Makers of battery charger, welder and power supply rectifiers need a stud mount power rectifier diode. It bolts to a heat sink or busbar, and a cable is soldered to its other end. The bolted side must be the cathode. The equipment encloses the diode, so its outside may be live.

The machines stand in damp, dusty workshops and switch on and off many times a day. The diode must keep moisture out for its whole life, also after the cable has been soldered on. It is replaced, never repaired. It must fit existing sinks, spanners and cables, so the DO-203AB (DO-5) outline fixes its outer interfaces. It sells in the middle of the market: price counts, but an early failure costs the user far more than the diode.

| Need | Target or limit |
|---|---|
| Volume | 200,000 a year |
| Forward current, 50 Hz half-wave | 75 A average, mounting face at 140 °C |
| Junction temperature | -65 to 180 °C |
| Repeated reverse peak | 80 V |
| Fault current, one 10 ms half sine | 1,500 A |
| Stud | 1/4-28 UNF-2A, 10.7 to 11.5 mm long |
| Hole in the sink | 6.6 to 6.8 mm |
| Nut torque, dry | 3.4 N m |
| Hexagon | 17.15 to 17.38 mm across flats |
| Solder eye | 3.8 to 4.1 mm hole |
| Height above mounting face | 25.4 mm at most |
| Mounting face | flat within 0.05 mm |
| Cable pull along the axis | 80 N |
| Outer insulation distance between poles | 2 mm at least |
| Mass | 20 g at most |

# The design

**What 75 A asks of the heat path**

A half-wave current of 75 A average is 75 × π/2 = 118 A rms. I estimate the hot drop at 0.68 V plus 1.62 milliohm times the current, so the loss is 0.68 × 75 + 0.00162 × 118² = 74 W. Between a face at 140 °C and a junction at 180 °C that allows 40/74 = 0.54 K/W.

The nut sets the other large load: 3.4 N m / (0.2 × 6.35 mm) gives about 2,700 N in the stud.

**A copper base that is also a bolt**

The chip sits close above the seat, so heat and current take the same short way out. A steel base would be strong and cheap. But 3.6 mm of steel at 50 W/m K, even if heat filled the whole 183 mm² of seat, costs 0.39 K/W. That leaves 0.15 for chip, solder and spreading.

Pure copper conducts well, but when soft it yields near 50 MPa. The thread root, about 5.2 mm across, sees 2,700/21.5 = 125 MPa, and about 160 MPa with the twist of tightening. I choose CuCr1Zr, which keeps most of copper's conductivity and holds that stress while cold worked.

The hexagon is 3.1 mm thick. Another 2 mm would add 4.6 g and break the mass limit.

**Keeping copper from tearing the silicon**

Copper grows about 14 parts per million per kelvin more than silicon. From 25 to 180 °C, at a radius of 4.5 mm, that is 0.010 mm of slip across a solder layer 0.05 mm thick. The chip is brittle, so I solder it between two molybdenum discs, each 0.5 mm thick, which grow nearly as little as silicon. The slip moves to the joint between lower disc and base, where soft solder takes it. That joint is likely to tire first.

The chip is 9 mm across at the cathode and 9.6 mm at the anode, which faces up. This bevel spreads the field at the junction's edge. Silicone 1 mm deep covers the edge, held by a rim on the base, and stops 0.2 mm below the strap.

**A lead that does not push on the chip**

The simplest link is a straight copper post from upper disc to terminal. I estimate that heat moves its two ends 0.007 mm relative to each other. A post 2.5 mm thick and 7 mm long has a stiffness of 117,000 × 4.9/7 = 82 kN/mm, so it would load the solder until the soft copper yields, near 250 N.

Instead the lead stands on a soft copper strap, 7 × 0.4 mm, folded twice on each side. At an estimated 2 kN/mm the same movement gives 14 N, or 0.5 MPa on the 28 mm² under its feet. The two sides together offer 5.6 mm² to the current.

**A sealed case, closed cold**

Epoxy moulded round the stack would be cheaper, but it lets moisture through slowly, and most grades soften below 180 °C. I choose a welded steel cap with a glass seal, filled with dry nitrogen.

Brazing the cap on last would melt the chip's solder, which runs at about 300 °C. A projection weld is over in one pulse and heats little beyond the flange. Copper carries weld heat away too fast, so a steel ring is first brazed to the base. A ridge 0.2 mm high under the cap's flange concentrates the weld current.

**Glass that stays squeezed**

The cap's roof is 2.2 mm thick and surrounds the glass with a steel ring 15.2 mm outside and 10.4 mm inside. Steel shrinks more than the sealing glass on cooling, so it grips the glass.

Copper fused directly into the glass would shrink away from it: 7 parts per million × 425 K × 1.75 mm is 0.005 mm on the radius. A nickel-iron sleeve with a 0.8 mm wall therefore stands between them, and the terminal is brazed inside it.

**A terminal that soldering cannot open**

A tube, pinched and soldered shut round the lead, would be easy to assemble, but the user's iron could reopen it. One continuous lead would need its last seal made beside the finished chip. I make the terminal solid, with a blind socket below. Between socket and eye lie 4.7 mm of solid copper. The lead enters the socket as the cap comes down, and a crimp above the roof joins them. The crimp carries current and seals nothing.

The eye's two sides have 3.05 mm² of copper together, so they run at 118/3.05 = 39 A/mm². That is far above busbar practice, but the neck is short and joins wider copper at both ends.

**Forming metal at 200,000 a year**

Turning the base from hexagon bar would cut away about 26 g of copper each time, over 5 tonnes a year. Cold extrusion and heading avoid most of that, and the thread is rolled. The round head leaves six blunt corners, 19.1 mm across. Cap, lead and terminal are also cold formed. Ring and discs are punched, and the strap is blanked and folded. The sleeve is parted off drawn tube, and the glass starts as a loose pressed bead.

I buy the 100 V chip, four solder preforms and the silver braze foil.

**Brazing and glass before the chip**

1. Braze the ring to the base by induction, in seconds, so the stud stays hard. Then face the seat and nickel plate against the damp.
2. Braze the lead to the strap.
3. In one furnace pass at 970 °C, fuse the glass to cap and sleeve and braze in the terminal. Then nickel plate, and tin the terminal.
4. Solder discs, chip and strap on the base below 400 °C.
5. Pour and cure the silicone.
6. In dry nitrogen, lower the cap and weld it.
7. Crimp the terminal on the lead, then test for leaks, drop and leakage.

**Check against the brief**

| Target | Verdict |
|---|---|
| 200,000 a year | forming processes suit it; not costed, which must be done before release |
| Stud is the cathode | met: the chip lies anode up |
| 75 A, face at 140 °C, junction to 180 °C | to be tested; an estimated 0.32 K/W gives 164 °C, and 168 °C at the 85 A I rate it for |
| -65 °C | to be tested, by thermal cycling |
| Switching many times a day | not shown; from 25 to 180 °C copper outgrows molybdenum by 12 × 10⁻⁶ × 155 × 4.5 = 0.0084 mm, 17% of the solder's thickness. The joint's life must be worked out, and the solder thickened if it falls short |
| 80 V | to be tested; chip of the 100 V class |
| 1,500 A fault | to be tested; rated 1,700 A, and the eye warms by about 9 K |
| Stud, 10.7 to 11.5 mm | met: 11 mm, pitch diameter 5.70 mm as plated (2A: 5.652 to 5.735) |
| Sink hole, from 6.6 mm | met: the thread is 6.35 mm across and the neck's fillet ends at 6.28 mm |
| 3.4 N m | to be tested; the thread root sees about 160 MPa, which it holds only if brazing leaves the stud hard |
| Hexagon, 17.15 to 17.38 mm | met only at the nominal 17.3 mm; the general tolerance of ±0.2 mm is too wide and must be narrowed here |
| Eye, 3.8 to 4.1 mm | met: 4 mm |
| Height, to 25.4 mm | met: 24.8 mm before the weld ridge collapses, slightly less after |
| Flat mounting face | to be tested; specified at 0.03 mm |
| 80 N pull | to be tested; 80/3.05 = 26 MPa beside the eye, where soft copper yields near 50 |
| Insulation distance, from 2 mm | met: 2.6 mm over the glass |
| Mass, to 20 g | met: 17 to 18 g |
| Moisture kept out | to be tested on every diode, and on samples again after soldering a cable and after thermal cycling |

Some weak spots stay open. The anode copper runs hot for its size; its temperature has to be worked out with the buyer's cable, and the eye thickened if the cable's solder would soften. The furnace leaves the terminal soft, so a sideways pull bends it; I must ask buyers whether they support the cable. The solder contains lead, and whether their markets allow it is also a question for them. The case is live, and a failed diode cannot be opened; the brief allows both.

design.py (build123d, millimetres) builds the pieces and their assembly, and ends with product, the parts list, where each made piece names the folder of its shop programs. Its other words: joins: how the copies of a body hold; order: each copy with the way it comes from, and how far; set: formed after fitting; part_of: the larger machine; in_place: wound, tied or threaded where it sits; yearly: how many are made in a year; spec: the ratings, loads, sizes and flows of such a product; tools: tool points with their payload; fills: oil, gas, sand, potting or vacuum in a vessel, not drawn; tolerances: datums, sizes and fits that matter, by piece.

FILE: design.py
"""Stud rectifier diode, 85 A, 100 V, case DO-5. The stud is the cathode, the eyelet the anode."""
from math import radians, tan

from build123d import *


# Base; z = 0 is its seat on the heat sink
HEX_AF, HEX_OVER, HEX_H, HEX_CHAMFER = 17.3, 19.1, 3.1, 0.6  # DO-203AB, for an 11/16 inch spanner
SEAT_D, SEAT_ANGLE = 16.7, 30
STUD_D, STUD_PITCH, STUD_L, STUD_CHAMFER = 6.35, 25.4 / 28, 11, 0.6  # 1/4-28 UNF-2A, pointed to below the root
NECK_D = 5.68  # the rolling blank; with its nickel the pitch diameter is 5.70, within the 5.652 to 5.735 of class 2A
NECK_L, NECK_R = 1.4, 0.3
PEDESTAL_D, PEDESTAL_H = 13, 0.8  # centres weld ring and cap
POCKET_D, POCKET_H = 9.7, 0.3  # centres the lower disc
RIM_BORE, RIM_H, RIM_CHAMFER = 11.6, 1.2, 0.2  # holds the silicone

# Weld ring
RING_D, RING_T = 17, 0.4
RING_BORE, BRAZE_T = 13.2, 0.05

# Soldered stack
SOLDER_T = 0.05
LOWER_DISC_D, UPPER_DISC_D, DISC_T = 9.5, 7.5, 0.5
ANODE_D, CATHODE_D, DIE_T = 9.6, 9, 0.3  # the die, which gives 0.32 K/W from junction to seat
COATING_H = 1  # covers the die's edge and leaves the strap free

# Strap and lead
STRAP_W, STRAP_T, FOLD_R = 7, 0.4, 0.4
OUTER_FOLD_X, INNER_FOLD_X = 2.9, 1.1  # centres of the folds
LEAD_D, LEAD_TIP_Z, LEAD_CHAMFER = 2.5, 13.6, 0.3
HEAD_D, HEAD_H, SPIGOT_D, SPIGOT_HOLE = 4, 0.7, 1.5, 1.6

# Cap and seal
CAP_D, CAP_H, CAP_R = 15.2, 7.8, 1
FLANGE_D, FLANGE_T, FLANGE_R = 16.8, 0.4, 0.2
CAP_BORE, BORE_R, ROOF_T = 13.2, 0.4, 2.2
RIDGE_D, RIDGE_W, RIDGE_H = 16, 0.2, 0.2  # projection under the flange, as it stands before the weld
GLASS_D, GLASS_H = 10.4, 2
SLEEVE_D, SLEEVE_BORE, SLEEVE_L = 5.2, 3.6, 2.4  # its thick wall keeps the copper's shrinkage off the glass

# Terminal; heights are from the seat
SHANK_D = 3.5
SOCKET_D, SOCKET_Z = 2.6, 14.1  # blind, so that the eye cannot open the case
MOUTH_CHAMFER, FLOOR_CHAMFER = 0.25, 0.5  # of the socket
CRIMP_Z, CRIMP_L, CRIMP_DEPTH = 12, 1.1, 0.15
FLARE_Z, FLAT_Z, EYE_Z, TIP_Z = 13.6, 15.4, 20.8, 24.8  # DO-203AB: 25.4 high at most
PADDLE = [(FLAT_Z, 4.9), (EYE_Z, 6.8), (TIP_Z, 5.4)]  # height, width
PADDLE_T, RAMP_ARC = 1.2, 20
EYE_D = 4  # DO-203AB solder eye
PADDLE_TURN = 55  # from a flat of the hexagon

# Levels above the seat
RING_Z = HEX_H + BRAZE_T
CAP_Z = RING_Z + RING_T + RIDGE_H
GLASS_Z = CAP_Z + CAP_H - ROOF_T
SLEEVE_Z = GLASS_Z + (GLASS_H - SLEEVE_L) / 2
PEDESTAL_Z = HEX_H + PEDESTAL_H
RIM_Z = PEDESTAL_Z + RIM_H
POCKET_Z = PEDESTAL_Z - POCKET_H
LOWER_DISC_Z = POCKET_Z + SOLDER_T
DIE_Z = LOWER_DISC_Z + DISC_T + SOLDER_T
UPPER_DISC_Z = DIE_Z + DIE_T + SOLDER_T
STRAP_Z = UPPER_DISC_Z + DISC_T + SOLDER_T
LEAD_Z = STRAP_Z + 3 * STRAP_T + 4 * FOLD_R

SEAT_CHAMFER = (HEX_OVER - SEAT_D) / 2 * tan(radians(SEAT_ANGLE))
ON_FLOOR = (Align.CENTER, Align.CENTER, Align.MIN)


def corner(section, radius, height):
    """That vertex of a half section."""
    return section.vertices().sort_by_distance((radius, height, 0))[0]


def disc(diameter, thickness):
    with BuildPart() as plate:
        Cylinder(diameter / 2, thickness, align=ON_FLOOR)
    return plate.part


def ring(diameter, bore, thickness):
    with BuildPart() as plate:
        Cylinder(diameter / 2, thickness, align=ON_FLOOR)
        Hole(bore / 2)
    return plate.part


def make_base():
    with BuildPart() as base:
        with BuildSketch(Plane.XZ) as section:
            Polygon((0, -STUD_L), (STUD_D / 2, -STUD_L), (STUD_D / 2, -NECK_L), (NECK_D / 2, -NECK_L), (NECK_D / 2, 0),
                    (SEAT_D / 2, 0), (HEX_OVER / 2, SEAT_CHAMFER), (HEX_OVER / 2, HEX_H), (PEDESTAL_D / 2, HEX_H),
                    (PEDESTAL_D / 2, RIM_Z), (RIM_BORE / 2, RIM_Z), (RIM_BORE / 2, PEDESTAL_Z),
                    (POCKET_D / 2, PEDESTAL_Z), (POCKET_D / 2, POCKET_Z), (0, POCKET_Z), align=None)
            chamfer(corner(section, STUD_D / 2, -STUD_L), STUD_CHAMFER)
            chamfer(corner(section, HEX_OVER / 2, HEX_H), HEX_CHAMFER)
            chamfer(corner(section, PEDESTAL_D / 2, RIM_Z), RIM_CHAMFER)
            fillet(corner(section, NECK_D / 2, 0), NECK_R)
        revolve(axis=Axis.Z)
        with BuildSketch():  # the round head is left as six blunt corners
            RegularPolygon(HEX_AF / 2, 6, major_radius=False)
        extrude(amount=STUD_L, both=True, mode=Mode.INTERSECT)
    return base.part


def make_braze_foil():
    return ring(RING_D, RING_BORE, BRAZE_T)


def make_weld_ring():
    return ring(RING_D, RING_BORE, RING_T)


def make_cathode_solder():
    return disc(CATHODE_D, SOLDER_T)


def make_anode_solder():
    return disc(UPPER_DISC_D, SOLDER_T)


def make_lower_disc():
    return disc(LOWER_DISC_D, DISC_T)


def make_upper_disc():
    return disc(UPPER_DISC_D, DISC_T)


def make_die():
    """Anode up and the larger face: a positive bevel, which spreads the field at the junction's edge."""
    with BuildPart() as die:
        Cone(CATHODE_D / 2, ANODE_D / 2, DIE_T, align=ON_FLOOR)
    return die.part


def make_coating():
    """Silicone inside the pedestal's rim, round the soldered stack."""
    stack = [(LOWER_DISC_Z, make_lower_disc()), (DIE_Z - SOLDER_T, make_cathode_solder()), (DIE_Z, make_die()),
             (UPPER_DISC_Z - SOLDER_T, make_anode_solder()), (UPPER_DISC_Z, make_upper_disc())]
    with BuildPart() as coating:
        Cylinder(RIM_BORE / 2, COATING_H, align=ON_FLOOR)
        add([Pos(0, 0, z - PEDESTAL_Z) * layer for z, layer in stack], mode=Mode.SUBTRACT)
    return coating.part


def make_strap():
    """Soft copper, folded twice on each side of the lead. The folds give, so that heat, crimp and cable spare the die."""
    foot, fold = STRAP_T / 2, 2 * FOLD_R + STRAP_T
    with BuildPart() as strap:
        with BuildSketch(Plane.XZ):
            with BuildLine():
                top = Line((0, foot + 2 * fold), (OUTER_FOLD_X, foot + 2 * fold))
                outer = JernArc(top @ 1, top % 1, fold / 2, -180)
                middle = Line(outer @ 1, (INNER_FOLD_X, foot + fold))
                inner = JernArc(middle @ 1, middle % 1, fold / 2, 180)
                Line(inner @ 1, (UPPER_DISC_D / 2, foot))
            trace(line_width=STRAP_T)
            mirror(about=Plane.YZ)
        extrude(amount=STRAP_W / 2, both=True)
        with BuildSketch():  # the feet are rounded to the upper disc
            Circle(UPPER_DISC_D)
            Circle(UPPER_DISC_D / 2, mode=Mode.SUBTRACT)
        extrude(amount=STRAP_T, mode=Mode.SUBTRACT)
        with Locations((0, 0, LEAD_Z - STRAP_Z)):
            Hole(SPIGOT_HOLE / 2, STRAP_T)
    return strap.part


def waist(radius, depth):
    """Points of a half section, upward, where the crimp draws it in."""
    top = CRIMP_Z + CRIMP_L
    return [(radius, CRIMP_Z - depth), (radius - depth, CRIMP_Z), (radius - depth, top), (radius, top + depth)]


def make_lead(crimped=True):
    """A headed pin that stands on the strap and is crimped in the terminal's socket."""
    crimp = waist(LEAD_D / 2, CRIMP_DEPTH - (SOCKET_D - LEAD_D) / 2) if crimped else []
    with BuildPart() as lead:
        with BuildSketch(Plane.XZ) as section:
            Polygon((0, LEAD_Z - STRAP_T), (SPIGOT_D / 2, LEAD_Z - STRAP_T), (SPIGOT_D / 2, LEAD_Z), (HEAD_D / 2, LEAD_Z),
                    (HEAD_D / 2, LEAD_Z + HEAD_H), (LEAD_D / 2, LEAD_Z + HEAD_H), *crimp,
                    (LEAD_D / 2, LEAD_TIP_Z), (0, LEAD_TIP_Z), align=None)
            chamfer(corner(section, LEAD_D / 2, LEAD_TIP_Z), LEAD_CHAMFER)
        revolve(axis=Axis.Z)
    return lead.part


def make_cap():
    """The thick roof is the ring of a compression seal: it shrinks onto the whole height of the glass."""
    roof = CAP_H - ROOF_T
    with BuildPart() as cap:
        with BuildSketch(Plane.XZ) as section:
            Polygon((CAP_BORE / 2, 0), (FLANGE_D / 2, 0), (FLANGE_D / 2, FLANGE_T), (CAP_D / 2, FLANGE_T), (CAP_D / 2, CAP_H),
                    (GLASS_D / 2, CAP_H), (GLASS_D / 2, roof), (CAP_BORE / 2, roof), align=None)
            fillet(corner(section, CAP_D / 2, FLANGE_T), FLANGE_R)
            fillet(corner(section, CAP_D / 2, CAP_H), CAP_R)
            fillet([corner(section, CAP_BORE / 2, height) for height in (0, roof)], BORE_R)
            with Locations((RIDGE_D / 2, 0)):
                Trapezoid(RIDGE_W + 2 * RIDGE_H, RIDGE_H, 45, rotation=180, align=(Align.CENTER, Align.MIN))
        revolve(axis=Axis.Z)
    return cap.part


def make_glass_seal():
    return ring(GLASS_D, SLEEVE_D, GLASS_H)


def make_sleeve():
    return ring(SLEEVE_D, SLEEVE_BORE, SLEEVE_L)


def paddle():
    """The rod's end as the dies leave it: a ramp, then two flats with round, bulged sides."""
    with BuildPart() as end:
        for z, width in PADDLE:
            with BuildSketch(Plane.XY.offset(z)):
                SlotOverall(width, PADDLE_T)
        loft()
        with BuildLine(Plane.XY.offset(FLARE_Z), mode=Mode.PRIVATE) as neck:
            for start in (90 - RAMP_ARC / 2, 270 - RAMP_ARC / 2):  # each ramp's foot, and the side beyond it
                CenterArc((0, 0), SHANK_D / 2, start, RAMP_ARC)
                CenterArc((0, 0), SHANK_D / 2, start + RAMP_ARC, 180 - RAMP_ARC)
        loft([Face(Wire(neck.line.edges())), end.faces().sort_by(Axis.Z)[0]], ruled=True)
    return end.part


def make_terminal():
    """Solid copper from the eye down to a blind socket, which is crimped on the lead."""
    with BuildPart() as terminal:
        add(paddle())
        with BuildSketch(Plane.XZ):
            Polygon((0, SLEEVE_Z), (SHANK_D / 2, SLEEVE_Z), *waist(SHANK_D / 2, CRIMP_DEPTH), (SHANK_D / 2, FLARE_Z),
                    (0, FLARE_Z), align=None)
        revolve(axis=Axis.Z)
        with BuildSketch(Plane.XZ) as socket:
            Polygon((0, SLEEVE_Z), (SOCKET_D / 2 + MOUTH_CHAMFER, SLEEVE_Z), (SOCKET_D / 2, SLEEVE_Z + MOUTH_CHAMFER),
                    *waist(SOCKET_D / 2, CRIMP_DEPTH), (SOCKET_D / 2, SOCKET_Z), (0, SOCKET_Z), align=None)
            chamfer(corner(socket, SOCKET_D / 2, SOCKET_Z), FLOOR_CHAMFER)
        revolve(axis=Axis.Z, mode=Mode.SUBTRACT)
        with BuildSketch(Plane.XZ), Locations((0, EYE_Z)):
            Circle(EYE_D / 2)
        extrude(amount=PADDLE_T, both=True, mode=Mode.SUBTRACT)
    return terminal.part


def level(z, turn=0):
    """A place on the axis."""
    return Pos(0, z, HEX_AF / 2) * Rot(-90, 0, 0) * Rot(0, 0, turn)


if __name__ == "__main__":
    assembly = Compound(children=[
        level(0) * make_base(),  # Base-1
        level(HEX_H) * make_braze_foil(),  # Braze foil-1
        level(RING_Z) * make_weld_ring(),  # Weld ring-1
        *[level(z - SOLDER_T) * make_cathode_solder() for z in (LOWER_DISC_Z, DIE_Z)],  # Cathode solder
        level(LOWER_DISC_Z) * make_lower_disc(),  # Lower disc-1
        level(DIE_Z) * make_die(),  # Die-1
        *[level(z - SOLDER_T) * make_anode_solder() for z in (UPPER_DISC_Z, STRAP_Z)],  # Anode solder
        level(UPPER_DISC_Z) * make_upper_disc(),  # Upper disc-1
        level(STRAP_Z) * make_strap(),  # Strap-1
        level(0) * make_lead(),  # Lead-1
        level(PEDESTAL_Z) * make_coating(),  # Coating-1
        level(CAP_Z) * make_cap(),  # Cap-1
        level(GLASS_Z) * make_glass_seal(),  # Glass seal-1
        level(SLEEVE_Z) * make_sleeve(),  # Sleeve-1
        level(0, PADDLE_TURN) * make_terminal(),  # Terminal-1
    ])

OUT, BACK = [0, 1, 0], [0, -1, 0]  # along the axis, toward the eyelet and toward the stud
STACK = ["Base-1", "Cathode solder-1", "Lower disc-1", "Cathode solder-2", "Die-1",
         "Anode solder-1", "Upper disc-1", "Anode solder-2", "Strap-1"]

product = {
    "name": "Stud rectifier diode 85 A 100 V, DO-5",
    "yearly": 200000,
    "part_of": "rectifier of a battery charger or welder",
    "pieces": {
        "Base": {"folder": "base", "material": "copper CuCr1Zr", "finish": "nickel"},
        "Braze foil": {"bought": f"silver braze preform BAg-7, {RING_D} x {RING_BORE} x {BRAZE_T}",
                       "material": "fine silver", "finish": "silver", "grams": 0.04},
        "Weld ring": {"folder": "weld_ring", "material": "steel DC01", "finish": "nickel"},
        "Cathode solder": {"bought": f"solder preform Pb92.5In5Ag2.5, {CATHODE_D} x {SOLDER_T}", "finish": "tin", "grams": 0.035},
        "Anode solder": {"bought": f"solder preform Pb92.5In5Ag2.5, {UPPER_DISC_D} x {SOLDER_T}", "finish": "tin", "grams": 0.024},
        "Lower disc": {"folder": "lower_disc", "material": "molybdenum", "finish": "nickel"},
        "Die": {"bought": f"rectifier diode chip 85 A 100 V 86 W, nickel-gold faces, {ANODE_D} x {DIE_T}",
                "material": "crystal silicon", "finish": "gold", "grams": 0.05},
        "Upper disc": {"folder": "upper_disc", "material": "molybdenum", "finish": "nickel"},
        "Strap": {"folder": "strap", "material": "copper OFHC", "finish": "copper"},
        "Lead": {"folder": "lead", "material": "copper OFHC", "finish": "copper", "set": True},
        "Coating": {"folder": "coating", "material": "silicone", "finish": "white rubber"},
        "Cap": {"folder": "cap", "material": "cold-heading steel C10C", "finish": "nickel"},
        "Glass seal": {"folder": "glass_seal", "material": "soda-lime glass", "finish": "dark green glass"},
        "Sleeve": {"folder": "sleeve", "material": "nickel-iron strip", "finish": "nickel"},
        "Terminal": {"folder": "terminal", "material": "copper OFHC", "finish": "tin", "set": True},
    },
    "joins": [
        # Silver brazed by induction, in some 10 s at 680 C, which is too brief to anneal the stud
        ["Braze foil-1", "Base-1", "solder"], ["Weld ring-1", "Braze foil-1", "solder"],
        *[[upper, lower, "solder"] for lower, upper in zip(STACK, STACK[1:])],  # in a split graphite jig, below 400 C
        ["Coating-1", "Base-1", "glue"],
        ["Glass seal-1", "Cap-1", "weld"], ["Sleeve-1", "Glass seal-1", "weld"],  # glass fused to metal at 970 C
        ["Terminal-1", "Sleeve-1", "braze"],  # BAg-13a, in the furnace pass that fuses the glass
        ["Lead-1", "Strap-1", "braze"],  # BAg-8; the furnace leaves both dead soft
        ["Cap-1", "Weld ring-1", "weld"],  # ring projection weld, one pulse, in dry nitrogen; it shuts the case
        ["Terminal-1", "Lead-1", "crimp"],  # bare copper on bare copper; it carries current and seals nothing
    ],
    "fills": [{"in": "Cap-1", "of": "dry nitrogen gas", "litres": 0.0005}],
    "order": [
        {"group": "ringed base", "steps": [
            {"put": ["Base-1"]},
            {"put": ["Braze foil-1"], "from": OUT, "travel": 5},
            {"put": ["Weld ring-1"], "from": OUT, "travel": 5}]},
        {"group": "inner lead", "steps": [
            {"put": ["Strap-1"]},
            {"put": ["Lead-1"], "from": OUT, "travel": 5}]},
        {"group": "glassed cap", "steps": [
            {"put": ["Terminal-1"]},
            *[{"put": [copy], "from": BACK, "travel": 5} for copy in ("Sleeve-1", "Glass seal-1", "Cap-1")]]},
        {"put": ["@ringed base"]},
        *[{"put": [copy], "from": OUT, "travel": 5} for copy in [*STACK[1:-1], "@inner lead"]],
        {"put": ["Coating-1"], "in_place": "poured"},
        {"put": ["@glassed cap"], "from": OUT, "travel": 25},
    ],
    "tolerances": {"Base": {"general": "ISO 2768-mK", "datums": [[SEAT_D / 3, 0, 0], [PEDESTAL_D / 2, 0, HEX_H + PEDESTAL_H / 2]],
                            "features": [{"at": [SEAT_D / 3, 0, 0], "place": 0.03, "ra": 0.8}]}},  # the seat is flat within 0.03
    "spec": {
        "volts": 100, "amps": 85, "hz": 50,  # reverse peak; half-wave average, which is 133 A rms
        "ka": 1.7,  # one half sine; the fuse belongs to the machine
        "watts_lost": 86, "cooling": "through the seat into a heat sink", "celsius": [-65, 180],
        "grams": 17,
        "size": [HEX_OVER, STUD_L + TIP_Z, HEX_AF],
        "mates": [["Base-1", "1/4-28 UNF"], ["Terminal-1", "DO-5 solder eye"]],
        "swap": {"pull": OUT, "grip": "Base-1", "live": False, "tools": True},
        "loads": [{"on": "Base-1", "newtons": 2700, "way": BACK, "at": [0, -STUD_L / 2, HEX_AF / 2]},  # 3.4 N m on the nut
                  {"on": "Terminal-1", "newtons": 90, "way": OUT, "at": [0, TIP_Z, HEX_AF / 2]}],  # the cable's pull
    },
}
